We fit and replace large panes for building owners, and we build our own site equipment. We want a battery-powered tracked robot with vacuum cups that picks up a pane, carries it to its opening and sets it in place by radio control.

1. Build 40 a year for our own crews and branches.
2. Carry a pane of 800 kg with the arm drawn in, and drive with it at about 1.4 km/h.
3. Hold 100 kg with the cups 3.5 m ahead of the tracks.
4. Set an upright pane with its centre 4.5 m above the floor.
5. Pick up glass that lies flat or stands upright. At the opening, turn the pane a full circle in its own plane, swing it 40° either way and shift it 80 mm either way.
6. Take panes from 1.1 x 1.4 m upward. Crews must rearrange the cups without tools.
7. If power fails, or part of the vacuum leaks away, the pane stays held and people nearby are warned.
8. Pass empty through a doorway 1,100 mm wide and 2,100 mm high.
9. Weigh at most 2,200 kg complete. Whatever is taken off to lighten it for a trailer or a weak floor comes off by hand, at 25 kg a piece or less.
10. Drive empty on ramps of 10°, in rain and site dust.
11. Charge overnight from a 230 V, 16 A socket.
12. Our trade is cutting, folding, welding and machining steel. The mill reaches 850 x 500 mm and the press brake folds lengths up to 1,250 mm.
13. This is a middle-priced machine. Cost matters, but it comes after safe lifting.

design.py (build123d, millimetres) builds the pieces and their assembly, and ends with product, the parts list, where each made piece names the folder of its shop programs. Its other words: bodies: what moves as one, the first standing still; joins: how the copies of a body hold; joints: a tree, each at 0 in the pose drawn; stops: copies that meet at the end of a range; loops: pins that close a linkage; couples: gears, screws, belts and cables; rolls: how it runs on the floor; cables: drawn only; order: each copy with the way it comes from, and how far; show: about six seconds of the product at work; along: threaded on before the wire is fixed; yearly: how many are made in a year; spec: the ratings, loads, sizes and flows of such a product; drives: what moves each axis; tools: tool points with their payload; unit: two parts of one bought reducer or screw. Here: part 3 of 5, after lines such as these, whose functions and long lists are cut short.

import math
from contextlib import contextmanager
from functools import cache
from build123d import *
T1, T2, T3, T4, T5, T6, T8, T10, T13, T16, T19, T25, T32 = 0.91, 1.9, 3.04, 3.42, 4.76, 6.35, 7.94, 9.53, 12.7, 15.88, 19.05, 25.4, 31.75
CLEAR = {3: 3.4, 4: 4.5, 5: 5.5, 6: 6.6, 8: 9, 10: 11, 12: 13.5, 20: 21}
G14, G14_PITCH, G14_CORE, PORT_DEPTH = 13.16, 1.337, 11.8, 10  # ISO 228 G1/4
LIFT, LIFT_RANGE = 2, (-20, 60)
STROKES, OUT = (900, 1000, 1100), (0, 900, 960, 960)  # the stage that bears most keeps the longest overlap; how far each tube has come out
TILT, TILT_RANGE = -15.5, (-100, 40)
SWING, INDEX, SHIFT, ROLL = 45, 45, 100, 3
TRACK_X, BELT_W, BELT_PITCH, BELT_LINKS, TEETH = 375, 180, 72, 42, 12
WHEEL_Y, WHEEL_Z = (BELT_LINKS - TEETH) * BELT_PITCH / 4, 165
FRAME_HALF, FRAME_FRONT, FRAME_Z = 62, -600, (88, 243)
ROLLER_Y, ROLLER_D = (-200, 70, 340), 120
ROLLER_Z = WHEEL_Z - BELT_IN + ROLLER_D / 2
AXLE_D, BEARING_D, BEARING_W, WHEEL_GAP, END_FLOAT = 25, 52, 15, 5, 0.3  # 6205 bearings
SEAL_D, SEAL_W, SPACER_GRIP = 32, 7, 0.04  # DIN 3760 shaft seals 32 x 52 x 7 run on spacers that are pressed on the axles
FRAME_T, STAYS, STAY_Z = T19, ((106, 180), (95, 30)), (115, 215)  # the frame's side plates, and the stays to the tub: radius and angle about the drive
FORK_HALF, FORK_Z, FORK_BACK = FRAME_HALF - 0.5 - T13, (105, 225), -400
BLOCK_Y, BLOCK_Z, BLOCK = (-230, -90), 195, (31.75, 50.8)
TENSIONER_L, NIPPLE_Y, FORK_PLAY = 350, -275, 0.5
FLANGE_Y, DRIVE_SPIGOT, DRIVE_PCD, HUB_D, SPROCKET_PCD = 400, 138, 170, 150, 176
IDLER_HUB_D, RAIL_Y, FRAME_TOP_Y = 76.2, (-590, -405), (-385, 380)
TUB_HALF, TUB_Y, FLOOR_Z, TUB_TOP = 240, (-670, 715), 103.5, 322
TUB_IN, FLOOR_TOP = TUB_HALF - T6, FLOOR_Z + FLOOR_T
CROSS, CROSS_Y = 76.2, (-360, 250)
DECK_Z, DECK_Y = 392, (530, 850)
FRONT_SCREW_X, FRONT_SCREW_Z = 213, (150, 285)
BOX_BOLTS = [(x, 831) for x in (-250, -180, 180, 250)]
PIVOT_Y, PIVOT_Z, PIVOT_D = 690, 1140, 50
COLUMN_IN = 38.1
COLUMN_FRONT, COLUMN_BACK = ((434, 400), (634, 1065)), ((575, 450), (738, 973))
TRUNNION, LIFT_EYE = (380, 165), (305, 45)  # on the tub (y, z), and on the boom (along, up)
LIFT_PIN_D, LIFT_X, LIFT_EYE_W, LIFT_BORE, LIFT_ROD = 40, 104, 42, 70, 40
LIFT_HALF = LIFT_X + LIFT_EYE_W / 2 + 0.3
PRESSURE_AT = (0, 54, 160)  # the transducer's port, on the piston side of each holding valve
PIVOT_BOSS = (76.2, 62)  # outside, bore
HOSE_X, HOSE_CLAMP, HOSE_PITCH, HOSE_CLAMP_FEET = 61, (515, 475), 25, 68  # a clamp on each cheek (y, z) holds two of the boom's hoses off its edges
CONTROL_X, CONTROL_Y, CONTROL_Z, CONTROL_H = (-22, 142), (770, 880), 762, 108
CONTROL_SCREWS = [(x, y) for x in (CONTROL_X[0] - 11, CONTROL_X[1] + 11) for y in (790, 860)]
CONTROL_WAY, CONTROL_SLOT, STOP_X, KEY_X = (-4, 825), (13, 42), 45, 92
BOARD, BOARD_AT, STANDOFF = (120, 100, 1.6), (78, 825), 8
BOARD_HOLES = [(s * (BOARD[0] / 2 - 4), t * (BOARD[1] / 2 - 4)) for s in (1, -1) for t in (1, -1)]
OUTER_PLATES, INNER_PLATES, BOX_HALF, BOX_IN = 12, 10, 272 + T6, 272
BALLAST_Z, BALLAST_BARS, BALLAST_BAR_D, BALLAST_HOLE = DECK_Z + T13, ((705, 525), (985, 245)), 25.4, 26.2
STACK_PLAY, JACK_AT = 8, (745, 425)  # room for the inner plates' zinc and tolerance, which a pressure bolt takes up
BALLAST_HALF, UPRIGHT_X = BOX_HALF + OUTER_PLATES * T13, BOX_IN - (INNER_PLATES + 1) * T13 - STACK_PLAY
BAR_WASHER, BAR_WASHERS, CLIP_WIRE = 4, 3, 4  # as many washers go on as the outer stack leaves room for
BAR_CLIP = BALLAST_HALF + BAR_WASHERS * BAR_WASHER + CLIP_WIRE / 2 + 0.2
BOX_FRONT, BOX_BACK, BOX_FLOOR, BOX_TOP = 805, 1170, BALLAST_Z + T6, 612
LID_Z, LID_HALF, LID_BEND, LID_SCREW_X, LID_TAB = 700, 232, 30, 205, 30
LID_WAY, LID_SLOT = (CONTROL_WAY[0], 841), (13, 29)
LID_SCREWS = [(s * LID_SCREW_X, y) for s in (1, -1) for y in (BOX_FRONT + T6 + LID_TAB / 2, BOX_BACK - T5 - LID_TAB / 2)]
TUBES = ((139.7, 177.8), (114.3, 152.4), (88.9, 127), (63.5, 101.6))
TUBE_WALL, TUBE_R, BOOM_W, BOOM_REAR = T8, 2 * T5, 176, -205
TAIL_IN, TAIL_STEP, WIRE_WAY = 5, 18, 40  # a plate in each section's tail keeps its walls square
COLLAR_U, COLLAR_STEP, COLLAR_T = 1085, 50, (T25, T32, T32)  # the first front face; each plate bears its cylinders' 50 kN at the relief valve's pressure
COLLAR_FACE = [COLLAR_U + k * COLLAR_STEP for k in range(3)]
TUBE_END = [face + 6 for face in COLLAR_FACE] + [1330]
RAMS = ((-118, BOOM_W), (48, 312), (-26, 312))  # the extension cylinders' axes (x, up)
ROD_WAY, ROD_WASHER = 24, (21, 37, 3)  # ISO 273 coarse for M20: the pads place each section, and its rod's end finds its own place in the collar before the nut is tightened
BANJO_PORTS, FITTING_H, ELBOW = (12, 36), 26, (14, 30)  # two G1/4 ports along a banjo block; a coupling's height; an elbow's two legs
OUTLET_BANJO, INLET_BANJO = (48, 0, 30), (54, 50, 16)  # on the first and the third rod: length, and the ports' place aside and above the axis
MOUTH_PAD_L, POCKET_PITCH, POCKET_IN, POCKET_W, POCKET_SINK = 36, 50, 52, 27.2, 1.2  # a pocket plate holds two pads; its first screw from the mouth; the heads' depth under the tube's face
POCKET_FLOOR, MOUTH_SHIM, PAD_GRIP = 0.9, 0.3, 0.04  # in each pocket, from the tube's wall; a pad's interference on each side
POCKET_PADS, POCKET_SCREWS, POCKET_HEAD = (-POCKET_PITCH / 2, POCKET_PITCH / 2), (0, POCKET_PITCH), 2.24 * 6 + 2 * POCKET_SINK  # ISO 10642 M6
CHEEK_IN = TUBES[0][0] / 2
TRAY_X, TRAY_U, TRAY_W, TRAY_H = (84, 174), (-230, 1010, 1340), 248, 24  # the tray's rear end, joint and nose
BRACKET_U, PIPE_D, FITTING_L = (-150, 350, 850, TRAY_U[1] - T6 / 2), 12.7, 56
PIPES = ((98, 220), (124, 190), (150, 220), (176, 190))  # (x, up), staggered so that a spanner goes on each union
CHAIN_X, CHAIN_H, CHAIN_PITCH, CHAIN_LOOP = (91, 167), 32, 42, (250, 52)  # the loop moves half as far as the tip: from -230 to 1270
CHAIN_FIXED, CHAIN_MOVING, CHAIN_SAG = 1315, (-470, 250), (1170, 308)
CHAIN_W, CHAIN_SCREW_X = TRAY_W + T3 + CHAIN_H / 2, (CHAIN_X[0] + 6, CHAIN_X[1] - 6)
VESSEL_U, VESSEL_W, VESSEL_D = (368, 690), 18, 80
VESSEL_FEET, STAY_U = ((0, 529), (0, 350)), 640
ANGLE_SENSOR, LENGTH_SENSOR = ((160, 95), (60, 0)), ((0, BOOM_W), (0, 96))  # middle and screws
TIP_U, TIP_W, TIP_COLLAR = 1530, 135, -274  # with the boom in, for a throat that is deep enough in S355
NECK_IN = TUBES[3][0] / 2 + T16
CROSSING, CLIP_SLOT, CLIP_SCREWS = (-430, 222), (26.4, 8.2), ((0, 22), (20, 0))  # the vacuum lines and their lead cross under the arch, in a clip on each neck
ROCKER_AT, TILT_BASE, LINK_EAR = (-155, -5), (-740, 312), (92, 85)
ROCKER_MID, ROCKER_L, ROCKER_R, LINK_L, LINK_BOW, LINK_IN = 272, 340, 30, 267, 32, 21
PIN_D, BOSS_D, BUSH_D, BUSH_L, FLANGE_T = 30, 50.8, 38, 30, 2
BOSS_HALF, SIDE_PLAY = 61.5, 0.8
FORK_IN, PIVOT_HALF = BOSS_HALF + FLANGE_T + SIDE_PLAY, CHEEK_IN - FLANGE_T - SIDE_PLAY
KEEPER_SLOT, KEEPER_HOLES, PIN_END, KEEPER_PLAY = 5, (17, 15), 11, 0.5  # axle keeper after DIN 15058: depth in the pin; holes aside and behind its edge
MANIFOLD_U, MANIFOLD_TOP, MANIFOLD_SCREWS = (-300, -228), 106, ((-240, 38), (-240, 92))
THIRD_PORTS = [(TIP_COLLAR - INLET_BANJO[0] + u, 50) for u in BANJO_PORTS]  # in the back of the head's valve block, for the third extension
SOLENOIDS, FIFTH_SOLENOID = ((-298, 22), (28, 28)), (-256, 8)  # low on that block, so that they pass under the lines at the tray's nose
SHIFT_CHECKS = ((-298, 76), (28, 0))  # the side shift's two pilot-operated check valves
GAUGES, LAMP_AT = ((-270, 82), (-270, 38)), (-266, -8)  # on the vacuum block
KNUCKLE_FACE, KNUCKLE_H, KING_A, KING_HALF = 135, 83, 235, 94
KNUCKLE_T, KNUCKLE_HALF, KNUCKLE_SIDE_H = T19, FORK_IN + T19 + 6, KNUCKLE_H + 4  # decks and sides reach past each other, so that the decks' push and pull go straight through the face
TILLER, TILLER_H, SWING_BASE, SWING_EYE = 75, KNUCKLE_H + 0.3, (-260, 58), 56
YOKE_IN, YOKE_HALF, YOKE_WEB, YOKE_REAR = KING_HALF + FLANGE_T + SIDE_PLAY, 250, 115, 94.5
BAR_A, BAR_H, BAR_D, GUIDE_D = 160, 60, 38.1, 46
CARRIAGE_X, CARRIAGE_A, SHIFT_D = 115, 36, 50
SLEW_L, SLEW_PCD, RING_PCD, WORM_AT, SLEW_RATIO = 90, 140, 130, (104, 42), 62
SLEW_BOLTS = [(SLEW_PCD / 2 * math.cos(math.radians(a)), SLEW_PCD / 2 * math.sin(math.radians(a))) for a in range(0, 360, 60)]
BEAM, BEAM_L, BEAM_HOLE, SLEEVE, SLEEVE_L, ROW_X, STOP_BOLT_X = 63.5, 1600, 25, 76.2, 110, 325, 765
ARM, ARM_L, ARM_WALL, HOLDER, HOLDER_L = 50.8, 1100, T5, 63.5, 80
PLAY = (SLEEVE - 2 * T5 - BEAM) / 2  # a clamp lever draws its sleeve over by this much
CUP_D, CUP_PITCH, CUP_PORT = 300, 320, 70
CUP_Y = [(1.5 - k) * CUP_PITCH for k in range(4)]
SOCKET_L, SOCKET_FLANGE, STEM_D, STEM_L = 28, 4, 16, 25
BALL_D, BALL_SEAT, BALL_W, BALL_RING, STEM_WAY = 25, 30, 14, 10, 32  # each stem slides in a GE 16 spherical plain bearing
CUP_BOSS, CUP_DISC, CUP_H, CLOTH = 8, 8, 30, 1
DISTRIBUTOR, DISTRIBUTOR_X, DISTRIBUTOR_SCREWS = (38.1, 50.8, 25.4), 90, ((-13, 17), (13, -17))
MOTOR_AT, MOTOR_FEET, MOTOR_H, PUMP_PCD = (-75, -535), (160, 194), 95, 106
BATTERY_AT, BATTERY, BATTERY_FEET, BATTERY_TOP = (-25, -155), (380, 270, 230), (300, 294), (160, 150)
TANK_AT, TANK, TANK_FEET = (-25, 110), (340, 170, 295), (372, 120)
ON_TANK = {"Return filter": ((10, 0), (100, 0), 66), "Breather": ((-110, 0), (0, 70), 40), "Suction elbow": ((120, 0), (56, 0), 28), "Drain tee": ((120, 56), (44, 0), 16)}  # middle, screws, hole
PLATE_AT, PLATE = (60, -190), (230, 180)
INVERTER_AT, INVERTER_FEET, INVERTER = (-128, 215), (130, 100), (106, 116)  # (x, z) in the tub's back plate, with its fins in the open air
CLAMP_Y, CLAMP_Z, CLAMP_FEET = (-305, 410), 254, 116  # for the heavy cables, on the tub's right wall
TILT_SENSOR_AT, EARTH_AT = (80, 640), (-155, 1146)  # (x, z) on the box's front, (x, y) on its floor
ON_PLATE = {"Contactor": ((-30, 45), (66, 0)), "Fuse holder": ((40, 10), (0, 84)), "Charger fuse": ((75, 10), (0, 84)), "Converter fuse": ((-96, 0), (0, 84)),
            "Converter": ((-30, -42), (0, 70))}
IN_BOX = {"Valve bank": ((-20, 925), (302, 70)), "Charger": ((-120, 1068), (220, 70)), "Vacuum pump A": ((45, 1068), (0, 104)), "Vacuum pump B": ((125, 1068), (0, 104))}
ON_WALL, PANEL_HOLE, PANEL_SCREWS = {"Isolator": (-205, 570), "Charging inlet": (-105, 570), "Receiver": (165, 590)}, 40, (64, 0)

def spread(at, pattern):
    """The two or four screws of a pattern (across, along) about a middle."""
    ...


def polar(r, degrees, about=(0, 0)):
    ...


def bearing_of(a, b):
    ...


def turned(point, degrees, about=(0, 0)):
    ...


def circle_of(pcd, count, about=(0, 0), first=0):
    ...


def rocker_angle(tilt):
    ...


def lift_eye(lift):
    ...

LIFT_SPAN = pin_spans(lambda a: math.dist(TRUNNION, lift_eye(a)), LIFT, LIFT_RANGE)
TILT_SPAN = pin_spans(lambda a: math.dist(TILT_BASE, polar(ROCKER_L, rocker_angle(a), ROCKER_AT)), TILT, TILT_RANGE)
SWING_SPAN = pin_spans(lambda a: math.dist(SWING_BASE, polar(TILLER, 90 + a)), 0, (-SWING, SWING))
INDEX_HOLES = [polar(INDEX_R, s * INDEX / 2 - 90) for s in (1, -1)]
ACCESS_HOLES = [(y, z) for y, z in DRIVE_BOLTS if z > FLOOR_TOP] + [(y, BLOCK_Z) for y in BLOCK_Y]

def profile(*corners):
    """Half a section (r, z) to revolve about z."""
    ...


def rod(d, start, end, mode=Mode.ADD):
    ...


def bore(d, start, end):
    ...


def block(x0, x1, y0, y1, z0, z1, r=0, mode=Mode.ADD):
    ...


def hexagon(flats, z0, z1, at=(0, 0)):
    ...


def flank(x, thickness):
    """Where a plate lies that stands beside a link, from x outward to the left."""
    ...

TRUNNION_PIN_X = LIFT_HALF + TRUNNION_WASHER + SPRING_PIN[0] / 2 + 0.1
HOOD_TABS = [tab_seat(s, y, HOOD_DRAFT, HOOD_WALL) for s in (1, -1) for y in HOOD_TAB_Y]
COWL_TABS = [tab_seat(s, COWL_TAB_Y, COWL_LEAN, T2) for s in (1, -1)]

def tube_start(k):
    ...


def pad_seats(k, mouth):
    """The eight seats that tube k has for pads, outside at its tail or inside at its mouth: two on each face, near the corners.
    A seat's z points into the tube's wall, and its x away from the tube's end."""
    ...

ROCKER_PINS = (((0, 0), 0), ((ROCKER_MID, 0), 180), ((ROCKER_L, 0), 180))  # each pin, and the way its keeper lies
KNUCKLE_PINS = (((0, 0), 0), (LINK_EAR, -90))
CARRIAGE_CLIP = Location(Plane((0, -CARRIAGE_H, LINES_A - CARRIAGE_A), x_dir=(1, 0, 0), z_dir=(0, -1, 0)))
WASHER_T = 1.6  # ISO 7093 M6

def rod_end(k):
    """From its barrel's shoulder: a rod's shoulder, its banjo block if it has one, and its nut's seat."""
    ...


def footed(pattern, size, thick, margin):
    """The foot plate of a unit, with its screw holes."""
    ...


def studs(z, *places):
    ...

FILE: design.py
def fuse_holder():
    with BuildPart() as part:
        footed(ON_PLATE["Fuse holder"][1], 5, 6, (30, 0))
        block(-14, 14, -34, 34, 6, 30, 3)
        studs(30, (0, -24), (0, 24))
    return part.part


def finned_case(x, y, high):
    block(-x, x, -y, y, 0, high - 8, 4)
    for k in range(int(x // 6)):
        block(4 - x + 12 * k, 7 - x + 12 * k, 2 - y, y - 2, high - 8, high)


def converter():
    with BuildPart() as part:
        footed(ON_PLATE["Converter"][1], 5, 6, (66, 0))
        finned_case(33, 28, 40)
    return part.part


def charger():
    with BuildPart() as part:
        footed(IN_BOX["Charger"][1], 6, 6, (0, 110))
        finned_case(100, 55, 80)
    return part.part


PORT_X, PORT_Z = (35, 70, 105), (BOX_FLOOR + 36, BOX_FLOOR + 66)  # the working ports, on each side of the column


def valve_bank():
    off = -IN_BOX["Valve bank"][0][0]
    with BuildPart() as part:
        footed(IN_BOX["Valve bank"][1], 6, 6, (0, 0))
        block(-140, 143, -36, 36, 6, 80)
        for x in range(-105, 106, 35):
            block(off + x - 16, off + x + 16, -40, 40, 6, 88)
            rod(30, (off + x, 16, 88), (off + x, 16, 150))
            rod(8, (off + x, -22, 88), (off + x, -30, 150))
            rod(18, (off + x, -29, 145), (off + x, -32, 168))
        for x, z in [(s * x, z) for s in (1, -1) for x in PORT_X for z in PORT_Z]:
            rod(18, (off + x, -36, z - BOX_FLOOR), (off + x, -60, z - BOX_FLOOR))
        for y in (-17, 17):
            rod(22, (140, y, 55), (160, y, 55))
        block(-134, -110, -12, 12, 80, 100, 3)
    return part.part


def vacuum_pump():
    with BuildPart() as part:
        footed(IN_BOX["Vacuum pump A"][1], 6, 6, (70, 0))
        block(-34, 34, -42, 0, 6, 100, 6)
        rod(62, (0, 0, 40), (0, 42, 40))
        rod(10, (0, -20, 100), (0, -20, 116))
    return part.part


def vacuum_valves():
    """Drawn on the right swan neck, in (along, up); its z points away from the plate."""
    with BuildPart() as part:
        block(*MANIFOLD_U, -34, MANIFOLD_TOP, 0, 46, 4)
        for at in GAUGES:
            rod(42, (*at, 46), (*at, 68))
            bore(37, (*at, 66), (*at, 68))
        for w in (20, 60):
            rod(26, (MANIFOLD_U[0], w, 23), (MANIFOLD_U[0] - 22, w, 23))
        for at in MANIFOLD_SCREWS:
            bore(CLEAR[8], (*at, 0), (*at, 46))
        bore(20, (*LAMP_AT, 30), (*LAMP_AT, 46))
    return part.part


def warning_lamp():
    with BuildPart() as part:
        revolve(profile((0, -12), (10, -12), (10, 0), (24, 0), (24, 34), (22, 36), (22, 72, 12), (0, 72)), Axis.Z)
    return part.part


def receiver():
    with BuildPart() as part:
        footed(PANEL_SCREWS, 5, 6, (0, 110))
        block(-25, 25, -55, 55, 6, 44, 6)
        rod(PANEL_HOLE, (0, 0, -14), (0, 0, 0))
        rod(9, (0, -55, 25), (0, -100, 25))
    return part.part


def return_filter():
    _, screws, hole = ON_TANK["Return filter"]
    with BuildPart() as part:
        footed(screws, 6, 6, (0, 80))
        revolve(profile((0, -150), (hole / 2, -150, -6), (hole / 2, 0), (38, 0), (38, 52, -5), (0, 52)), Axis.Z)
        hexagon(24, 52, 64)
        rod(22, (0, 0, 28), (0, 56, 28))
    return part.part


def breather():
    _, screws, hole = ON_TANK["Breather"]
    with BuildPart() as part:
        footed(screws, 6, 6, (56, 0))
        revolve(profile((0, -70), (hole / 2, -70, -3), (hole / 2, 20), (26, 20), (26, 50, 8), (0, 50)), Axis.Z)
    return part.part


def suction_elbow():
    _, screws, hole = ON_TANK["Suction elbow"]
    with BuildPart() as part:
        footed(screws, 6, 6, (0, 44))
        rod(hole, (0, 0, 30 - TANK[2]), (0, 0, 48))
        rod(25, (0, 0, 32), (0, -50, 32))
        bore(19, (0, 0, 30 - TANK[2]), (0, 0, 43))
        bore(18, (0, 0, 32), (0, -50, 32))
    return part.part


def drain_tee():
    _, screws, hole = ON_TANK["Drain tee"]
    with BuildPart() as part:
        footed(screws, 6, 6, (0, 24))
        rod(hole, (0, 0, -120), (0, 0, 52))
        for z in (24, 42):
            rod(12, (0, 0, z), (0, 26, z))
            bore(7, (0, 0, z), (0, 26, z))
        bore(10, (0, 0, -120), (0, 0, 48))
    return part.part


def isolator():
    with BuildPart() as part:
        footed(PANEL_SCREWS, 5, 6, (0, 56))
        rod(PANEL_HOLE, (0, 0, -45), (0, 0, 16))
        block(-6, 6, -26, 26, 16, 36, 4)
        for x in (-11, 11):
            rod(8, (x, 0, -45), (x, 0, -60))
    return part.part


def charging_inlet():
    with BuildPart() as part:
        footed(PANEL_SCREWS, 5, 6, (0, 56))
        rod(PANEL_HOLE, (0, 0, -35), (0, 0, 6))
        rod(48, (0, 0, 6), (0, 0, 30))
    return part.part


def stop_button():
    with BuildPart() as part:
        revolve(profile((0, -48), (11, -48), (11, 0), (15, 0), (15, 10), (9, 12), (9, 20), (20, 20), (20, 33, 8), (0, 35)), Axis.Z)
    return part.part


def key_switch():
    with BuildPart() as part:
        revolve(profile((0, -40), (11, -40), (11, 0), (15, 0), (15, 12, -2), (9, 12), (9, 15, -1), (0, 15)), Axis.Z)
        block(-4, 4, -1, 1, 5, 15, mode=Mode.SUBTRACT)
    return part.part


def angle_sensor():
    with BuildPart() as part:
        footed(ANGLE_SENSOR[1], 5, 6, (0, 44))
        block(-23, 23, -22, 22, 6, 28, 4)
    return part.part


def length_sensor():
    with BuildPart() as part:
        footed(LENGTH_SENSOR[1], 5, 6, (80, 0))
        rod(80, (0, 0, 6), (0, 0, 42))
    return part.part


def head_valves():
    """Drawn on the left swan neck, in (along, up); its z points towards the plate."""
    rear = THIRD_PORTS[0][0]
    with BuildPart() as part:
        block(rear - 12, MANIFOLD_U[1], -6, MANIFOLD_TOP, -46, 0, 4)
        for at in spread(*SOLENOIDS) + [FIFTH_SOLENOID]:
            rod(24, (*at, -46), (*at, -84))
        for at in spread(*SHIFT_CHECKS):
            hexagon(19, -54, -46, at)
        for at in MANIFOLD_SCREWS:
            bore(CLEAR[8], (*at, 0), (*at, -46))
        for at in THIRD_PORTS:
            bore(G14, (*at, 0), (*at, -PORT_DEPTH - 3))
    return part.part


def vacuum_vessel():
    """Two reserve chambers in one shell, hung under the boom by two feet."""
    r, foot = VESSEL_D / 2, BOOM_W - TUBES[0][1] / 2 - T13
    with BuildPart() as part:
        with Locations((0, VESSEL_W, 0)):
            add(Solid.revolve(profile((0, VESSEL_U[0]), (r, VESSEL_U[0], 28), (r, VESSEL_U[1], 28), (0, VESSEL_U[1])), 360, Axis.Z))
        for x, u in spread(*VESSEL_FEET):
            inward = 1 if u < VESSEL_FEET[0][1] else -1
            block(-18, 18, foot - 4, foot, *sorted((u - inward * 12, u + inward * 22)))
            block(-18, 18, VESSEL_W, foot, *sorted((u + inward * 18, u + inward * 22)))
            bore(CLEAR[8], (x, foot - 4, u), (x, foot, u))
    return part.part


# ---------------------------------------------------------------- where each copy sits, in the order of assembly

PLACES, BODIES, JOINS, STEPS = {}, {"base": []}, [], [[]]
UP, DOWN, AFT, FORE, LEFT, RIGHT = Vector(0, 0, 1), Vector(0, 0, -1), Vector(0, 1, 0), Vector(0, -1, 0), Vector(1, 0, 0), Vector(-1, 0, 0)
SIDES = {"left": 1, "right": -1}
TRUNNION_AXIS = Location(Plane((0, *TRUNNION), x_dir=UP, z_dir=LEFT))
# Every screw in metal, rod nut and barrel nut goes in with thread-locking compound, which also seals those in the tank's top
SCREWS = {
    "Block bolt": "ISO4017 M12x35", "Axle bolt": "ISO4017 M12x180", "Idler screw": "ISO10642 M12x30", "Drive bolt": "ISO4017 M10x35", "Sprocket bolt": "ISO4017 M10x30",
    "Pump bolt": "ISO4017 M10x20", "Pressure bolt": "ISO4017 M12x30",
    "Front screw": "ISO7380 M10x20", "Box bolt": "ISO4017 M12x20", "End bolt": "ISO4017 M12x25", "Keeper bolt": "ISO4017 M8x16", "Foot bolt": "ISO4762 M8x16",
    "Unit screw": "ISO4762 M6x12", "Plate screw": "ISO4762 M6x16", "Small screw": "ISO4762 M5x12", "Cover screw": "ISO7380 M6x8", "Control screw": "ISO7380 M5x8",
    "Board screw": "ISO7045 M3x6", "Chain screw": "ISO4017 M6x16", "Manifold screw": "ISO4762 M8x55", "Slew bolt": "ISO4017 M12x30",
    "Distributor screw": "ISO4762 M5x30", "Stop bolt": "ISO4017 M8x80", "Hood screw": "ISO7380 M6x12", "Housing bolt": "ISO4017 M12x35", "Pad screw": "ISO10642 M6x10",
}
# These clamp less than a diameter of metal and stretch too little to stay tight by themselves: they are bought with the lock already on their threads (DIN 267-27)
COATED = ("Cover screw", "Box bolt", "Control screw", "Pressure bolt", "End bolt", "Keeper bolt", "Front screw", "Chain screw")


def seat(at, way, along=None):
    return Location(Plane(at, x_dir=along, z_dir=way))


def sides(inner, thickness):
    """A pair of plates drawn in (y, z), left and right."""
    return [Location(Plane.YZ.offset(x)) for x in (inner, -inner - thickness)]


def wall(y, thickness):
    """A plate drawn in (x, z), from y rearward."""
    return Location(Plane.XZ.offset(-y - thickness))


def flanks(link, inner, thickness):
    return [link * Location(flank(x, thickness)) for x in (inner, -inner - thickness)]


def levels(link, inner, thickness):
    """A pair of plates drawn in (x, along), above and below a link's axis."""
    return [link * seat((0, h + thickness, 0), (0, -1, 0), (1, 0, 0)) for h in (inner, -inner - thickness)]


def way_in(place, *way):
    return (place * Pos(*way)).position - place.position


def put(body, name, *places):
    """Sets copies of a piece on a body, and gives their names."""
    known = PLACES.setdefault(name, [])
    names = [f"{name}-{len(known) + k + 1}" for k in range(len(places))]
    known += places
    BODIES.setdefault(body, []).extend(names)
    return names


def place_of(copy):
    name, number = copy.rsplit("-", 1)
    return PLACES[name][int(number) - 1]


def bring(copies, way=None, travel=0, **more):
    """One step of the assembly."""
    STEPS[-1].append({"put": copies, **({"from": [round(v, 6) for v in way], "travel": travel} if way else {}), **more})
    return copies


def feed(copies, travel, way=(0, 0, 1)):
    """Brings each copy in along its own axis."""
    alike = {}
    for copy in copies:
        alike.setdefault(tuple(round(v, 6) + 0 for v in way_in(place_of(copy), *way)), []).append(copy)
    for heading, some in alike.items():
        bring(some, heading, travel)
    return copies


def fasten(body, name, *places, then=None, beyond=8):
    """Screws, along their axes; in a narrow place each comes from then first."""
    screws, travel = put(body, name, *places), int(SCREWS[name].split("x")[-1]) + 3
    if not then:
        return feed(screws, travel)
    for one, place in zip(screws, places):
        bring([one], path=[list(way_in(place, 0, 0, travel + beyond)), list(then(place))])
    return screws


def join(how, these, those):
    JOINS.extend([a, b, how] for a in these for b in those)
    return these


def pair(how, these, those):
    JOINS.extend([a, b, how] for a, b in zip(these, those))
    return these


@contextmanager
def group(name, way, travel, **more):
    """What is built on the bench, and then brought in as one."""
    STEPS.append([])
    yield
    steps = STEPS.pop()
    STEPS[-1].append({"group": name, "steps": steps})
    bring(["@" + name], way, travel, **more)


def both_ends(place, half):
    """The two ends of something that lies along a place's z, each pointing outward."""
    return [place * Pos(0, 0, half), place * Rot(180, 0, 0) * Pos(0, 0, half)]


def across(link, along, up):
    """An axis across a link; its z points to the right."""
    return link * seat((0, up, along), (-1, 0, 0), (0, 0, 1))


def bushed(body, name, bosses, half, outside=BOSS_D):
    for one in bosses:
        join("press", feed(put(body, name, *both_ends(place_of(one), half)), 45), [one])
        feed(put(body, "Grease nipple", place_of(one) * seat((0, -outside / 2, 0), (0, -1, 0))), 8)


def capped(body, ends):
    feed(put(body, "End washer", *ends), 25)
    fasten(body, "End bolt", *[end * Pos(0, 0, T5) for end in ends])


def pinned(body, name, axis, degrees, half, d=PIN_D):
    """A pin that goes in along z, and the keeper that stops it from sliding and turning. The smaller pins have a cap on the far end."""
    axis = axis * Rot(0, 0, degrees)
    feed(put(body, name, axis), 2 * half + 20)
    keeper = axis * Pos(d / 2 - KEEPER_SLOT, 0, half)
    bring(put(body, "Keeper", keeper), path=[list(way_in(keeper, 8, 0, 0)), list(way_in(keeper, 0, 0, 30))])
    fasten(body, "Keeper bolt", *[keeper * Pos(KEEPER_HOLES[1], s * KEEPER_HOLES[0], T5) for s in (1, -1)])
    if d == PIN_D:
        capped(body, both_ends(axis, half)[1:])


def clipped(body, name, place, shaft):
    """A spring clip through a shaft, whose axis is that place's z."""
    return join("snap", feed(put(body, name, place), 50, (1, 0, 0)), shaft)


def mounted(body, name, place, pattern, screw_name, foot=6, travel=300):
    unit = feed(put(body, name, place), travel)
    fasten(body, screw_name, *[place * Pos(x, y, foot) for x, y in spread((0, 0), pattern)])
    return unit


def wheel_set(body, shell, axle, half):
    """Two bearings and two seals in a wheel, its axle and spacers."""
    axis, outside = place_of(shell[0]), half - WHEEL_GAP - SEAL_W
    for end in both_ends(axis, outside - BEARING_W):
        outer = join("press", put(body, "Bearing outer ring", end), shell)
        feed(outer + put("base", "Bearing inner ring", end), 27)
    join("press", feed(put(body, "Wheel seal", *both_ends(axis, outside)), 12), shell)
    shaft = feed(put("base", axle, axis), 2 * half + 5)
    join("press", feed(put("base", "Axle spacer", *both_ends(axis, outside)), 17), shaft)


def weld_chassis():
    floor = bring(put("base", "Tub floor", Pos(0, 0, FLOOR_Z)))
    members = join("weld", bring(put("base", "Cross member", *[seat((0, y, FLOOR_TOP + CROSS / 2), LEFT, AFT) for y in CROSS_Y]), UP, 100), floor)
    with group("column", UP, 400):
        with group("column box", None, 0):  # welded, and bored on the mill before anything else goes on
            left, right = [put("base", "Column cheek", at) for at in sides(COLUMN_IN, T10)]
            bring(right)
            webs = []
            for name, ends, sink in (("Column front", COLUMN_FRONT, -6 - T8), ("Column back", COLUMN_BACK, 6)):
                webs += bring(put("base", name, Pos(0, *ends[0]) * Rot(bearing_of(*ends), 0, 0) * Pos(0, 0, sink)), LEFT, 100)
            join("weld", webs, bring(left, LEFT, 30) + right)
            pivot = join("weld", bring(put("base", "Pivot boss", seat((0, PIVOT_Y, PIVOT_Z), LEFT, UP)), LEFT, 130), left + right)
        feet = pair("weld", bring(put("base", "Column foot", *sides(COLUMN_IN, T10)), DOWN, 30), left + right)
        join("weld", bring(put("base", "Trunnion", TRUNNION_AXIS), LEFT, 200), feet)  # the jig's bar through the bored boss holds the two parallel
        join("weld", bring(put("base", "Control shelf", Pos(0, 0, CONTROL_Z - T5)), AFT, 100), left + right)
    join("weld", feet, floor + members[1:])
    back = join("weld", bring(put("base", "Tub back", wall(TUB_Y[1] - T10, T10)), AFT, 30), floor + feet)
    walls = join("weld", bring(put("base", "Tub side", *sides(TUB_IN, T6)), UP, 300), floor + members + back)
    pair("weld", bring(put("base", "Front lug", wall(TUB_Y[0], T13), Pos(0, 2 * TUB_Y[0] + T13, 0) * Rot(0, 0, 180) * wall(TUB_Y[0], T13)), FORE, 30), walls)
    pair("weld", bring(put("base", "Hood tab", *[tab * Pos(0, 0, -T6) for tab in HOOD_TABS + COWL_TABS]), UP, 30), [walls[k] for k in (0, 0, 1, 1, 0, 1)])
    deck = join("weld", bring(put("base", "Deck", Pos(0, 0, DECK_Z)), AFT, 300), walls + back)
    join("weld", bring(put("base", "Ballast upright", *sides(UPRIGHT_X, T13)), UP, 30), deck)
    for name, s in SIDES.items():
        plate = lambda side: Location(Plane.YZ.offset(s * (TRACK_X + side * (FRAME_HALF + FRAME_T / 2)) - FRAME_T / 2))
        rails = lambda offset: [seat((s * (TRACK_X + offset), RAIL_Y[0], z), AFT, LEFT) for z in (FORK_Z[0] - T13 / 2 - FORK_PLAY, FORK_Z[1] + T13 / 2 + FORK_PLAY)]
        stay = lambda r, degrees: Pos(0, WHEEL_Y, WHEEL_Z) * Rot(degrees, 0, 0) * Pos(0, r, -WHEEL_Z) * Rot(0, 0, 90 - 90 * s) * wall(-T10 / 2, T10)
        stays = join("weld", bring(put("base", "Drive stay", *[stay(*at) for at in STAYS]), LEFT * s, 30), [walls[s < 0]])
        inner = join("weld", bring(put("base", "Track inner plate", plate(-1)), LEFT * s, 30), members)
        join("weld", bring(put("base", "Drive flange", plate(-1)), LEFT * s, 30), inner + stays)
        join("weld", feed(put("base", "Axle nut", *[seat((s * (TRACK_X - FRAME_HALF - FRAME_T), y, ROLLER_Z), RIGHT * s, AFT) for y in ROLLER_Y]), 15), inner)
        join("weld", bring(put("base", "Fork rail", *rails(T13 / 2 - FRAME_HALF)), LEFT * s, 30), inner)
        top = join("weld", bring(put("base", "Track top plate", Pos(s * TRACK_X, 0, FRAME_Z[1] - T10 - 5)), LEFT * s, 30), inner)
        with group(f"{name} outer plate", LEFT * s, 60):
            outer = join("weld", bring(put("base", "Track outer plate", plate(1))), top)
            join("weld", bring(put("base", "Fork rail", *rails(FRAME_HALF - T13 / 2)), RIGHT * s, 30), outer)
    bushed("base", "Pivot bush", pivot, PIVOT_HALF, PIVOT_BOSS[0])


def fit_track(name, s):
    axis = lambda y, z: seat((s * TRACK_X, y, z), LEFT * s, AFT)
    blocks = [axis(y, BLOCK_Z) for y in BLOCK_Y]
    bring(put("base", "Tension block", *blocks), DOWN, 150)
    from_tub = {"beyond": 180, "then": lambda at: 500 * (UP if at.position.Z > FLOOR_TOP else DOWN)}  # through the socket holes, or under the floor
    outside, inside = zip(*[both_ends(at, FRAME_HALF + FRAME_T) for at in blocks])
    fasten("base", "Block bolt", *outside)
    fasten("base", "Block bolt", *inside, **from_tub)
    with group(f"{name} idler fork", FORE, 600):
        idler = axis(-WHEEL_Y, WHEEL_Z)
        back = bring(put("base", "Fork back", Pos(s * TRACK_X, 0, 0) * wall(FORK_BACK, T19)))
        join("weld", bring(put("base", "Fork arm", *both_ends(idler, FORK_HALF)), FORE, 30), back)
        with group(f"{name} idler", FORE, 300):
            hub = bring(put(f"{name} idler", "Idler hub", idler))
            join("weld", feed(put(f"{name} idler", "Idler disc", idler * Pos(0, 0, -T25 / 2)), 70), hub)
            wheel_set(f"{name} idler", hub, "Idler axle", FORK_HALF)
        fasten("base", "Idler screw", *both_ends(idler, FORK_HALF + T13))
        bring(put("base", "Tensioner", seat((s * TRACK_X, FORK_BACK, BLOCK_Z), FORE, RIGHT * s)), AFT, 30)
    feed(put("base", "Rod nut", seat((s * TRACK_X, BLOCK_Y[1] + BLOCK[0] / 2, BLOCK_Z), AFT)), 40)
    for k, y in enumerate(ROLLER_Y, 1):
        with group(f"{name} roller {k}", DOWN, 100):
            wheel_set(f"{name} roller {k}", bring(put(f"{name} roller {k}", "Roller", axis(y, ROLLER_Z))), "Roller axle", FRAME_HALF)
    fasten("base", "Axle bolt", *[axis(y, ROLLER_Z) * Pos(0, 0, FRAME_HALF + FRAME_T) for y in ROLLER_Y])
    drive = axis(WHEEL_Y, WHEEL_Z) * Pos(0, 0, -FRAME_HALF)
    feed(put("base", "Travel motor", drive) + put(f"{name} sprocket", "Travel hub", drive), 220)
    fasten("base", "Drive bolt", *[drive * Pos(x, y, -FRAME_T) * Rot(180, 0, 0) for x, y in circle_of(DRIVE_PCD, 6)], **from_tub)
    for y, z in ACCESS_HOLES:
        join("snap", bring(put("base", "Blanking plug", seat((s * TUB_IN, y, z), RIGHT * s)), path=[list(RIGHT * s * 140), list(UP * 500)]), [f"Tub side-{1 + (s < 0)}"])
    feed(put(f"{name} sprocket", "Sprocket", drive * Pos(0, 0, FRAME_HALF - T19 / 2)), 100)
    fasten(f"{name} sprocket", "Sprocket bolt", *[drive * Pos(x, y, FRAME_HALF + T19 / 2) for x, y in circle_of(SPROCKET_PCD, 6)])
    bring(put("base", "Rubber track", seat((s * TRACK_X, 0, WHEEL_Z), LEFT, AFT)), in_place="wound")  # an endless belt, levered on with the idler back


MOTOR, PACK, POWER, OIL = Pos(*MOTOR_AT, FLOOR_TOP), Pos(*BATTERY_AT, FLOOR_TOP), Pos(*PLATE_AT, FLOOR_TOP + BATTERY[2]), Pos(*TANK_AT, FLOOR_TOP)
UNITS = {name: POWER * Pos(*at, T8) for name, (at, _) in ON_PLATE.items()}
UNITS |= {name: OIL * Pos(*at, T8 + TANK[2] + T6) for name, (at, *_) in ON_TANK.items()}
UNITS |= {name: Pos(*at, BOX_FLOOR) for name, (at, _) in IN_BOX.items()}
UNITS |= {name: seat((x, BOX_BACK, z), AFT, LEFT) for name, (x, z) in ON_WALL.items()}
UNITS["Inverter"] = seat((INVERTER_AT[0], TUB_Y[1] + 6, INVERTER_AT[1]), FORE, LEFT)
UNITS["Angle sensor"] = seat((TILT_SENSOR_AT[0], BOX_FRONT + T6, TILT_SENSOR_AT[1]), AFT, LEFT)
PCB = Pos(*BOARD_AT, CONTROL_Z + STANDOFF)
BUTTONS = {name: Pos(x, BOARD_AT[1], CONTROL_Z + CONTROL_H + T2) for name, x in (("Stop button", STOP_X), ("Key switch", KEY_X))}


def fit_power():
    for s in (1, -1):
        mounted("base", "Hose clamp", seat((s * (COLUMN_IN + T10), *HOSE_CLAMP), LEFT * s, UP), (HOSE_CLAMP_FEET, 0), "Small screw", travel=30)
    for y in CLAMP_Y:
        clamp, way = seat((-TUB_IN, y, CLAMP_Z), LEFT, UP), [list(LEFT * 40), list(UP * 600)]
        bring(put("base", "Cable clamp", clamp), path=way)
        for s in (1, -1):
            bring(put("base", "Small screw", clamp * Pos(s * CLAMP_FEET / 2, 0, 6)), path=way)
    bring(put("base", "Inverter", UNITS["Inverter"]) + put("base", "Inverter fan", UNITS["Inverter"]), AFT, 250)
    fasten("base", "Small screw", *[UNITS["Inverter"] * Pos(x, y, 0) * Rot(180, 0, 0) for x, y in spread((0, 0), INVERTER_FEET)], then=lambda at: AFT * 200)
    with group("pump set", UP, 300):
        bring(put("base", "Pump motor", MOTOR))
        bring(put("base", "Gear pump", MOTOR), LEFT, 30)
        fasten("base", "Pump bolt", *[MOTOR * seat((140, s * PUMP_PCD / 2, MOTOR_H), LEFT) for s in (1, -1)])
    fasten("base", "Foot bolt", *[MOTOR * Pos(x, y, 8) for x, y in spread((0, 0), MOTOR_FEET)])
    mounted("base", "Battery", PACK, BATTERY_FEET, "Foot bolt", 8)
    mounted("base", "Power plate", POWER, BATTERY_TOP, "Plate screw", T8)
    for name, (_, pattern) in ON_PLATE.items():
        mounted("base", name, UNITS[name], pattern, "Small screw")
    with group("oil tank", UP, 400):
        base = bring(put("base", "Tank base", OIL))
        halves = [join("weld", bring(put("base", "Tank half", OIL * Pos(0, 0, T8) * Rot(0, 0, a)), UP, 30), base) for a in (0, 180)]
        join("weld", *halves)
        join("weld", bring(put("base", "Tank top", OIL * Pos(0, 0, T8 + TANK[2])), UP, 30), halves[0] + halves[1])
        for name, (_, pattern, _) in ON_TANK.items():
            mounted("base", name, UNITS[name], pattern, "Unit screw")
    fasten("base", "Foot bolt", *[OIL * Pos(x, y, T8) for x, y in spread((0, 0), TANK_FEET)])
    bring(put("base", "Front plate", wall(TUB_Y[0] - T10, T10)), FORE, 30)
    fasten("base", "Front screw", *[seat((s * FRONT_SCREW_X, TUB_Y[0] - T10, z), FORE) for s in (1, -1) for z in FRONT_SCREW_Z])


def fit_rear_box():
    for k in range(INNER_PLATES, 0, -1):
        for at, s in zip(sides(BOX_IN - k * T13, T13), (1, -1)):
            bring(put("base", "Inner ballast", at), LEFT * s, 160)
    with group("rear box", AFT, 400):
        floor = bring(put("base", "Box floor", Pos(0, 0, BALLAST_Z)))
        ends = join("weld", bring(put("base", "Box front", wall(BOX_FRONT, T6)) + put("base", "Box back", wall(BOX_BACK - T5, T5)), UP, 30), floor)
        for at, s in zip(sides(BOX_IN, T6), (1, -1)):
            join("weld", bring(put("base", "Box side", at), LEFT * s, 30), floor + ends)
        pair("weld", bring(put("base", "Lid tab", *[Pos(x, y, LID_Z - T2 - T6) for x, y in LID_SCREWS]), UP, 30), ends * 2)
        mounted("base", "Angle sensor", UNITS["Angle sensor"], ANGLE_SENSOR[1], "Small screw", travel=60)
        feed(put("base", "Earth lug", Pos(*EARTH_AT, BOX_FLOOR)), 300)
        fasten("base", "Cover screw", Pos(*EARTH_AT, BOX_FLOOR + WASHER_T))
        for name, (_, pattern) in IN_BOX.items():
            mounted("base", name.removesuffix(" A").removesuffix(" B"), UNITS[name], pattern, "Unit screw")
        for name in ON_WALL:
            mounted("base", name, UNITS[name], PANEL_SCREWS, "Small screw", travel=80)
    fasten("base", "Box bolt", *[Pos(x, y, BOX_FLOOR) for x, y in BOX_BOLTS], then=lambda at: UP * 300)
    bring(put("base", "Box lid", Pos()), AFT, 400)
    fasten("base", "Cover screw", *[Pos(x, y, LID_Z) for x, y in LID_SCREWS])
    join("press", bring(put("base", "Lid grommet", Pos(*LID_WAY, LID_Z)), path=[list(UP * 10), list(AFT * 400)]), ["Box lid-1"])
    join("press", feed(put("base", "Shelf grommet", Pos(*CONTROL_WAY, CONTROL_Z)), 20), ["Control shelf-1"])
    feed(put("base", "Board spacer", *[PCB * Pos(x, y, -STANDOFF) for x, y in BOARD_HOLES]), 10)
    mounted("base", "Control board", PCB, [2 * v for v in BOARD_HOLES[0]], "Board screw", BOARD[2], 30)
    with group("control cover", UP, 60):
        cover = bring(put("base", "Control cover", Pos(0, 0, CONTROL_Z)))
        join("weld", bring(put("base", "Control end", *[Pos(0, 0, CONTROL_Z) * wall(y, T2) for y in (CONTROL_Y[0], CONTROL_Y[1] - T2)]), DOWN, 120), cover)
        for name, at in BUTTONS.items():
            feed(put("base", name, at), 60)
            feed(put("base", f"{name} nut", at * Pos(0, 0, -T2) * Rot(180, 0, 0)), 55)
    fasten("base", "Control screw", *[Pos(x, y, CONTROL_Z + T2) for x, y in CONTROL_SCREWS])


def hang_ballast():
    bars = feed(put("base", "Ballast bar", *[seat((0, y, z), LEFT, UP) for y, z in BALLAST_BARS]), 1000)
    fasten("base", "Pressure bolt", *[seat((s * (UPRIGHT_X + T13 + STACK_PLAY - 30), *JACK_AT), RIGHT * s) for s in (1, -1)], then=lambda at: UP * 320)
    for k in range(OUTER_PLATES):
        for at, s in zip(sides(BOX_HALF + k * T13, T13), (1, -1)):
            bring(put("base", "Outer ballast", at), LEFT * s, round((OUTER_PLATES - k) * T13) + 30)
    for bar in bars:
        for k in range(BAR_WASHERS):
            feed(put("base", "Bar washer", *both_ends(place_of(bar), BALLAST_HALF + k * BAR_WASHER)), 30)
        for end in both_ends(place_of(bar), BAR_CLIP):
            clipped("base", "Bar clip", end, [bar])


# The links' frames: x left, y up, z forward
BOOM = Pos(0, PIVOT_Y, PIVOT_Z) * Rot(90 - LIFT, 0, 0)
SECTIONS = [BOOM * Pos(0, 0, out) for out in OUT]
TIP = SECTIONS[3] * Pos(0, TIP_W, TIP_U)
HEAD = TIP * Rot(-TILT, 0, 0)
YOKE = HEAD * Pos(0, 0, KING_A)
CARRIAGE = YOKE * Pos(0, 0, BAR_A)
SLEW = CARRIAGE * Pos(0, 0, CARRIAGE_A + T19)
FRAME = SLEW * Pos(0, 0, SLEW_L + T13 + BEAM / 2) * Rot(0, 0, ROLL)
STAGES = ("boom", "first section", "second section", "third section")


def aimed(link, start, toward):
    """A frame at start whose z points at toward, both (along, up) on a link."""
    return link * Pos(0, start[1], start[0]) * Rot(-bearing_of(start, toward), 0, 0)

ROCKER_PIN, ROCKER_TOP = (polar(r, rocker_angle(TILT), ROCKER_AT) for r in (ROCKER_MID, ROCKER_L))
ROCKER, LINK, TILT_RAM = aimed(TIP, ROCKER_AT, ROCKER_TOP), aimed(TIP, ROCKER_PIN, turned(LINK_EAR, TILT)), aimed(TIP, TILT_BASE, ROCKER_TOP)
LIFT_RAMS = [seat((s * LIFT_X, *TRUNNION), Vector(0, *lift_eye(LIFT)) - Vector(0, *TRUNNION), RIGHT) * Rot(0, 0, 180) for s in (1, -1)]
SWING_RAM = YOKE * seat((SWING_BASE[0], 0, SWING_BASE[1]), (-SWING_BASE[0], 0, TILLER - SWING_BASE[1]), (0, 1, 0))
SHIFT_RAM = CARRIAGE * seat((0, 0, 0), (1, 0, 0), (0, 1, 0))
WORM = SLEW * seat((0, *WORM_AT), (1, 0, 0))
VESSEL_FOOT = BOOM_W - TUBES[0][1] / 2 - T13
ANGLE_UNIT, LENGTH_UNIT = BOOM * Location(flank(-CHEEK_IN - T13, 0)) * Pos(*ANGLE_SENSOR[0]), BOOM * seat((*LENGTH_SENSOR[0], BOOM_REAR - T6), (0, 0, -1), (1, 0, 0))
HEAD_VALVES, VACUUM_VALVES = [TIP * Location(flank(s * (NECK_IN + T13), 0)) for s in (1, -1)]
UNION = SLEW * Pos(0, 0, SLEW_L)
INDEX_PIN = YOKE * seat((INDEX_HOLES[0][0], TILLER_H + T13, INDEX_HOLES[0][1]), (0, 1, 0), (-INDEX_HOLES[0][1], 0, INDEX_HOLES[0][0]))
EXTENSIONS = ("Short extension", "Extension", "Long extension")
OUTLET = SECTIONS[1] * Pos(*RAMS[0], COLLAR_FACE[1])
INLET = SECTIONS[3] * Pos(*RAMS[2], TIP_U + TIP_COLLAR - INLET_BANJO[0]) * Rot(0, 0, -90)
OUTLET_PORTS, INLET_PORTS = [[at * seat((aside, top, z), (0, 1, 0), (1, 0, 0)) for z in BANJO_PORTS] for at, (_, aside, top) in ((OUTLET, OUTLET_BANJO), (INLET, INLET_BANJO))]
ELBOWS = [HEAD_VALVES * Pos(*at) * Rot(0, 0, 90) for at in THIRD_PORTS]
WIRE_EYE = SECTIONS[3] * seat((*LENGTH_SENSOR[0], tube_start(3) + TAIL_IN), (0, 0, -1), (1, 0, 0))


def fit_lift_cylinders():
    for ram, s in zip(LIFT_RAMS, (1, -1)):
        out = ram * Pos(0, 0, LIFT_SPAN[1] - LIFT_SPAN[0])
        shaft, head = put("lift rods", "Lift rod", out), put("lift rods", "Lift rod head", out)
        bring(put("lift barrels", "Lift barrel", ram) + join("weld", shaft, head) + head, LEFT * s, 66)
        feed(put("lift barrels", "Pressure sensor", ram * Pos(*PRESSURE_AT)), 20)
    for end in both_ends(TRUNNION_AXIS, LIFT_HALF):
        bring(put("base", "Trunnion washer", end), path=[list(way_in(end, 0, 0, 30)), list(UP * 400)])
    pins = put("base", "Spring pin", *[end * Rot(90, 0, 0) for end in both_ends(TRUNNION_AXIS, TRUNNION_PIN_X)])
    join("press", bring(pins, path=[list(AFT * 105), list(UP * 400)]), ["Trunnion-1"])


def fit_tail_pads(k, tube):
    for at in pad_seats(k, False):
        place = SECTIONS[k] * at * Pos(0, 0, -T1)
        feed(put(STAGES[k], "Pad shim", place), 8, (0, 0, -1))
        join("press", feed(put(STAGES[k], "Wide pad", place), 8, (0, 0, -1)), tube)


def fit_mouth_pads(k):
    """Each pocket plate gets its shims and its faced pads on the bench, slides in at the mouth of tube k, and is screwed to its wall. The next section is drawn out far enough to let it in."""
    body, forward, travel = STAGES[k], way_in(BOOM, 0, 0, 1), POCKET_IN + POCKET_PITCH + 15
    drawn_out = {"aside": {copy: list(forward * travel) for copy in BODIES[STAGES[k + 1]]}} if OUT[k + 1] - OUT[k] < travel else {}
    for n, at in enumerate([SECTIONS[k] * at for at in pad_seats(k, True)], 1):
        pockets = [at * Pos(x, 0, -POCKET_FLOOR - MOUTH_SHIM) for x in POCKET_PADS]
        with group(f"{body} pocket plate {n}", forward, travel, **drawn_out):
            plate = bring(put(body, "Pocket plate", at * Rot(180, 0, 0)))
            feed(put(body, "Mouth shim", *pockets), 8, (0, 0, -1))
            join("press", feed(put(body, "Mouth pad", *pockets), 8, (0, 0, -1)), plate)
        fasten(body, "Pad screw", *[at * Pos(x, 0, TUBE_WALL - POCKET_SINK) for x in POCKET_SCREWS])


def weld_outer_boom():
    tube = bring(put("boom", "Outer boom", BOOM))
    onto = lambda name, way, travel, *places: join("weld", bring(put("boom", name, *places), way_in(BOOM, *way), travel), tube)
    onto("Outer collar", (0, 0, 1), 40, BOOM * Pos(0, 0, COLLAR_U - COLLAR_T[0]))
    onto("Boom cap", (0, 0, -1), 20, BOOM * Pos(0, 0, BOOM_REAR - T6))
    onto("Vessel pad", (0, -1, 0), 20, *[BOOM * seat((x, VESSEL_FOOT, u), (0, 1, 0), (1, 0, 0)) for x, u in spread(*VESSEL_FEET)])
    for at, s in zip(flanks(BOOM, CHEEK_IN, T13), (1, -1)):
        onto("Boom cheek", (s, 0, 0), 20, at)
    onto("Ram stay", (-1, 0, 0), 20, BOOM * Pos(0, 0, STAY_U))
    brackets = onto("Tray bracket", (1, 0, 0), 20, *[BOOM * Pos(0, 0, u) for u in BRACKET_U])
    tray = join("weld", bring(put("boom", "Chain tray", BOOM), way_in(BOOM, 0, 1, 0), 20), brackets)
    join("weld", bring(put("boom", "Tray nose", BOOM), way_in(BOOM, 0, 1, 0), 30), tray + brackets[-1:])
    pipes = feed(put("boom", "Boom pipe", *[BOOM * Pos(*at, BRACKET_U[0] - 15) for at in PIPES]), 1100, (0, 0, -1))
    for u, turn in ((BRACKET_U[0], 180), (BRACKET_U[2] + T6, 0)):
        pair("crimp", feed(put("boom", "Pipe union", *[BOOM * Pos(*at, u) * Rot(turn, 0, 0) for at in PIPES]), 20), pipes)  # a cutting ring bites the pipe
    bring(put("boom", "Vacuum vessel", BOOM), way_in(BOOM, 0, -1, 0), 100)
    fasten("boom", "Keeper bolt", *[BOOM * seat((x, VESSEL_FOOT - 4, u), (0, -1, 0)) for x, u in spread(*VESSEL_FEET)])
    mounted("boom", "Angle sensor", ANGLE_UNIT, ANGLE_SENSOR[1], "Small screw", travel=30)
    mounted("boom", "Length sensor", LENGTH_UNIT, LENGTH_SENSOR[1], "Small screw", travel=30)


def fit_line_clip(body, place):
    feed(put(body, "Line clip", place), 20)
    fasten(body, "Small screw", *[place * Pos(*at, 6) for at in spread(*CLIP_SCREWS)])


def weld_tip(tube):
    """The tip is welded and bored on the mill by itself. Then it slides on the tube up to its cap, and is welded all round behind the collar, and above and below in front of it and at the cap."""
    body, forward = STAGES[3], way_in(TIP, 0, 0, 1)
    with group("tip", forward, 600):
        necks = put(body, "Swan neck", *flanks(TIP, NECK_IN, T13))
        bring(necks[1:])
        plates = bring(put(body, "Tip collar", SECTIONS[3] * Pos(0, 0, TIP_U + TIP_COLLAR)) + put(body, "Tip cap", SECTIONS[3] * Pos(0, 0, TUBE_END[3])), LEFT, 20)
        bring(necks[:1], LEFT, 20)
        join("weld", necks, plates)
        bosses = join("weld", feed(put(body, "Link boss", across(TIP, 0, 0), across(TIP, *ROCKER_AT)), 130), necks)
    join("weld", plates, tube)
    join("weld", bring(put(body, "Chain arm", levels(TIP * Pos(0, 0, CHAIN_MOVING[0]), CHAIN_MOVING[1] + CHAIN_H / 2, T6)[0]), LEFT, 20), necks[:1])
    bushed(body, "Link bush", bosses, BOSS_HALF)
    feed(put(body, "Wire eye", WIRE_EYE), 20)
    for s in (1, -1):
        fit_line_clip(body, TIP * seat((s * (NECK_IN + T13), *CROSSING[::-1]), (s, 0, 0), (0, 0, -s)))


def fit_banjo(body, name, place, ports, *way):
    with group(name.lower(), way_in(BOOM, *way), 200):
        bring(put(body, name, place))
        feed(put(body, "Stud coupling", *ports), 15)


def nest_sections():
    """Each section goes in on its tail pads, and stays on the hoist until the mouth pads are in."""
    forward = way_in(BOOM, 0, 0, 1)
    for k, name in enumerate(("First", "Second", "Third"), 1):
        body, link, thick = STAGES[k], SECTIONS[k], COLLAR_T[k - 1]
        ram = lambda frame, along: frame * Pos(*RAMS[k - 1], COLLAR_FACE[k - 1] - thick + along)
        with group(body, forward, 1400):
            tube = bring(put(body, f"{name} section", link))
            join("weld", bring(put(body, f"{name} tail", link * Pos(0, 0, tube_start(k) + TAIL_IN)), forward * -1, 30), tube)
            if k < 3:
                join("weld", bring(put(body, f"{name} collar", link * Pos(0, 0, COLLAR_FACE[k] - COLLAR_T[k])), forward, 40), tube)
            else:
                weld_tip(tube)
            fit_tail_pads(k, tube)
        fit_mouth_pads(k - 1)
        aside = ([(-100, 0, 0)], [(0, 100, 0)], [(10, 0, 0), (0, 100, 0)])[k - 1]
        bring(put(STAGES[k - 1], "Barrel nut", ram(SECTIONS[k - 1], thick)), path=[list(way_in(BOOM, *way)) for way in ((0, 0, 5), *aside)])
        if k == 3:
            fit_banjo(body, "Inlet banjo", INLET, INLET_PORTS, 0, 1, 0)
        bring(put(STAGES[k - 1], f"{EXTENSIONS[k - 1]} barrel", ram(SECTIONS[k - 1], 0)) + put(body, f"{EXTENSIONS[k - 1]} rod", ram(link, 0)), forward * -1, 2500)
        if k > 1:
            feed(put(body, "Rod washer", ram(link, rod_end(k - 1)[2])), 25)
            feed(put(body, "Rod nut", ram(link, rod_end(k - 1)[2] + ROD_WASHER[2])), 25)
    fit_banjo(STAGES[1], "Outlet banjo", OUTLET, OUTLET_PORTS, 0, 0, 1)
    feed(put(STAGES[1], "Rod nut", OUTLET * Pos(0, 0, OUTLET_BANJO[0])), 25)


def fit_boom():
    with group("boom", UP, 400):
        weld_outer_boom()
        nest_sections()
    pinned("boom", "Pivot pin", across(BOOM, 0, 0), 45, CHEEK_IN + T13, PIVOT_D)
    feed(put("boom", "Lift pin", across(BOOM, *LIFT_EYE)), 260)
    capped("boom", both_ends(across(BOOM, *LIFT_EYE), LIFT_HALF))
    bring(put("boom", "Chain loop", BOOM) + put(STAGES[3], "Chain end", BOOM), in_place="threaded")
    fasten("boom", "Chain screw", *[BOOM * seat((x, TRAY_W, CHAIN_FIXED), (0, -1, 0)) for x in CHAIN_SCREW_X])
    fasten(STAGES[3], "Chain screw", *[TIP * seat((x, CHAIN_MOVING[1] + CHAIN_H / 2 + T6, CHAIN_MOVING[0]), (0, 1, 0)) for x in CHAIN_SCREW_X])
    with group("head valves", LEFT, 60):
        bring(put(STAGES[3], "Head valves", HEAD_VALVES))
        feed(put(STAGES[3], "Stud elbow", *ELBOWS), 15)
    bring(put(STAGES[3], "Vacuum valves", VACUUM_VALVES), RIGHT, 30)
    fasten(STAGES[3], "Manifold screw", *[face for at in MANIFOLD_SCREWS for face in (HEAD_VALVES * Pos(*at, -46) * Rot(180, 0, 0), VACUUM_VALVES * Pos(*at, 46))])
    feed(put(STAGES[3], "Warning lamp", VACUUM_VALVES * Pos(*LAMP_AT, 46)), 20)


def build_head():
    forward, up = way_in(HEAD, 0, 0, 1), way_in(HEAD, 0, 1, 0)
    king = YOKE * seat((0, 0, 0), (0, 1, 0), (0, 0, 1))
    face = bring(put("knuckle", "Knuckle face", HEAD * Pos(0, 0, KNUCKLE_FACE)))
    join("weld", bring(put("knuckle", "Knuckle side", *flanks(HEAD, FORK_IN, KNUCKLE_T)), forward * -1, 20), face)
    with group("king boss", forward, 30):
        post = bring(put("knuckle", "King boss", king * Rot(0, 0, 180)))
        decks = [join("weld", bring(put("knuckle", "Knuckle deck", at), up * s, 30), post)[0] for at, s in zip(levels(YOKE, KNUCKLE_H - KNUCKLE_T, KNUCKLE_T), (1, -1))]
    join("weld", decks, face)
    bushed("knuckle", "King bush", post, KING_HALF)
    for at, s in zip(levels(YOKE, TILLER_H, T13), (1, -1)):
        bring(put("tiller", "Tiller", at), up * s, 20)
    feed(put("index pin", "Index pin", INDEX_PIN), 220)
    bring(put("swing barrel", "Swing barrel", SWING_RAM) + put("swing rod", "Swing rod", SWING_RAM * Pos(0, 0, SWING_SPAN[1] - SWING_SPAN[0])), forward, 70)
    feed(put("tiller", "Clevis pin", king * Pos(TILLER, 0, 0)), 200)
    with group("yoke", forward, 260):
        web = bring(put("yoke", "Yoke web", YOKE * Pos(0, 0, YOKE_WEB)))
        ends = [join("weld", bring(put("yoke", "Yoke end", at), LEFT * s, 20), web)[0] for at, s in zip(flanks(YOKE, YOKE_HALF, T19), (1, -1))]
        for at, s in zip(levels(YOKE, YOKE_IN, T13), (1, -1)):
            join("weld", bring(put("yoke", "Yoke plate", at), up * s, 20), web + ends)
    pinned("yoke", "Kingpin", king, 180, YOKE_IN + T13)
    pinned("yoke", "Kingpin", king * Pos(*SWING_BASE[::-1]), 90, YOKE_IN + T13)
    with group("carriage", forward, 120):
        plate = bring(put("carriage", "Carriage plate", CARRIAGE * Pos(0, 0, CARRIAGE_A)))
        cheeks = join("weld", bring(put("carriage", "Carriage cheek", *flanks(CARRIAGE, CARRIAGE_X, T19)), forward * -1, 20), plate)
        fit_line_clip("carriage", place_of(plate[0]) * CARRIAGE_CLIP)
        for cheek, s in zip(cheeks, (1, -1)):
            join("press", feed(put("carriage", "Guide bush", *[CARRIAGE * seat((s * CARRIAGE_X, h, 0), (-s, 0, 0)) for h in (BAR_H, -BAR_H)]), 35), [cheek])
        bring(put("carriage", "Slew housing", SLEW) + put("carriage", "Slew motor", SLEW) + put("worm", "Slew worm", WORM) + put("cup frame", "Slew ring", SLEW * Rot(0, 0, ROLL)), forward, 30)
        fasten("carriage", "Housing bolt", *[SLEW * Pos(*at, -T19) * Rot(180, 0, 0) for at in SLEW_BOLTS])
        feed(put("carriage", "Shift barrel", SHIFT_RAM) + put("yoke", "Shift rod", SHIFT_RAM), 460, (0, 0, -1))
        feed(put("carriage", "Shift nut", SHIFT_RAM * Pos(0, 0, CARRIAGE_X + T19)), 180)
    bars = [SHIFT_RAM * Pos(h, 0, 0) for h in (BAR_H, -BAR_H)]
    feed(put("yoke", "Guide bar", *bars), 560)
    capped("yoke", [end for bar in bars for end in both_ends(bar, YOKE_HALF + T19)])
    feed(put("yoke", "Rod nut", *both_ends(SHIFT_RAM, YOKE_HALF + T19)), 40)


def fit_head():
    half = FORK_IN + KNUCKLE_T
    with group("head", way_in(HEAD, 0, 0, 1), 200):
        build_head()
    pinned("knuckle", "Link pin", across(HEAD, 0, 0), KNUCKLE_PINS[0][1], half)
    with group("link", way_in(HEAD, 0, 1, 0), 200):
        bosses = bring(put("link", "Link boss", across(LINK, 0, 0), across(LINK, LINK_L, 0)))
        for at, s in zip(flanks(LINK, LINK_IN, T19), (1, -1)):
            join("weld", bring(put("link", "Link plate", at), LEFT * s, 40), bosses)
        bushed("link", "Link bush", bosses, BOSS_HALF)
    pinned("knuckle", "Link pin", across(HEAD, *LINK_EAR), KNUCKLE_PINS[1][1], half)
    bring(put("tilt barrel", "Tilt barrel", TILT_RAM) + put("tilt rod", "Tilt rod", TILT_RAM * Pos(0, 0, TILT_SPAN[1] - TILT_SPAN[0])), UP, 150)
    pinned(STAGES[3], "Tilt base pin", across(TIP, *TILT_BASE), 0, NECK_IN + T13)
    for at, s in zip(flanks(ROCKER, FORK_IN, T13), (1, -1)):
        bring(put("rocker", "Rocker", at), LEFT * s, 20)
    for at, way in ROCKER_PINS:
        pinned("rocker", "Rocker pin", across(ROCKER, *at), way, FORK_IN + T13)


ARM_A = SLEEVE / 2 - PLAY + ARM / 2
HOLDERS = {(s, k): FRAME * Pos(s * ROW_X, CUP_Y[k], ARM_A) * Rot(0, 0, 90 - 90 * s) for s in (1, -1) for k in range(4)}
CUP_A = HOLDER / 2 + SOCKET_L + STEM_L - BALL_W
MANIFOLDS = {s: FRAME * Pos(s * DISTRIBUTOR_X, 0, BEAM / 2) for s in (1, -1)}


def fit_cup(side, k):
    body, at = "cup frame", HOLDERS[side, k]
    with group(f"cup {side} {k}", way_in(FRAME, 0, 1 if k < 2 else -1, 0), 460):
        holder = bring(put(body, "Cup holder", at))
        boss_at = at * seat((HOLDER / 2, 0, 0), (1, 0, 0))
        socket = join("weld", feed(put(body, "Stem socket", at * Pos(0, 0, HOLDER / 2)) + put(body, "Weld nut", boss_at), 10), holder)[:1]
        ball = at * Pos(0, 0, HOLDER / 2 + SOCKET_L - BALL_W / 2)
        feed(join("press", put(body, "Ball outer ring", ball), socket) + put(body, "Ball inner ring", ball), 100, (0, 0, -1))
        feed(put(body, "Cup spring", at * Pos(0, 0, HOLDER / 2 + SOCKET_FLANGE)), 30)
        cup = at * Pos(0, 0, CUP_A)
        pad = feed(put(body, "Cup disc", cup) + put(body, "Cup pad", cup), 20)[1:]
        feed(put(body, "Cup stem", cup * Pos(0, 0, -STEM_L) * Rot(180, 0, 0)), 120)
        feed(put(body, "Cup elbow", cup * Pos(-CUP_PORT, 0, CUP_BOSS) * Rot(0, 180, 0)), 10)
        join("snap", bring(put(body, "Cup cover", cup), in_place="opened"), pad)  # its elastic hem holds it; the covers come off for work
    feed(put(body, "Clamp lever", at * seat((ARM / 2 - PLAY + 20, 0, 0), (1, 0, 0), (0, side * (1 if k < 3 else 0.8), -0.3 if k < 3 else -0.6))), 30)
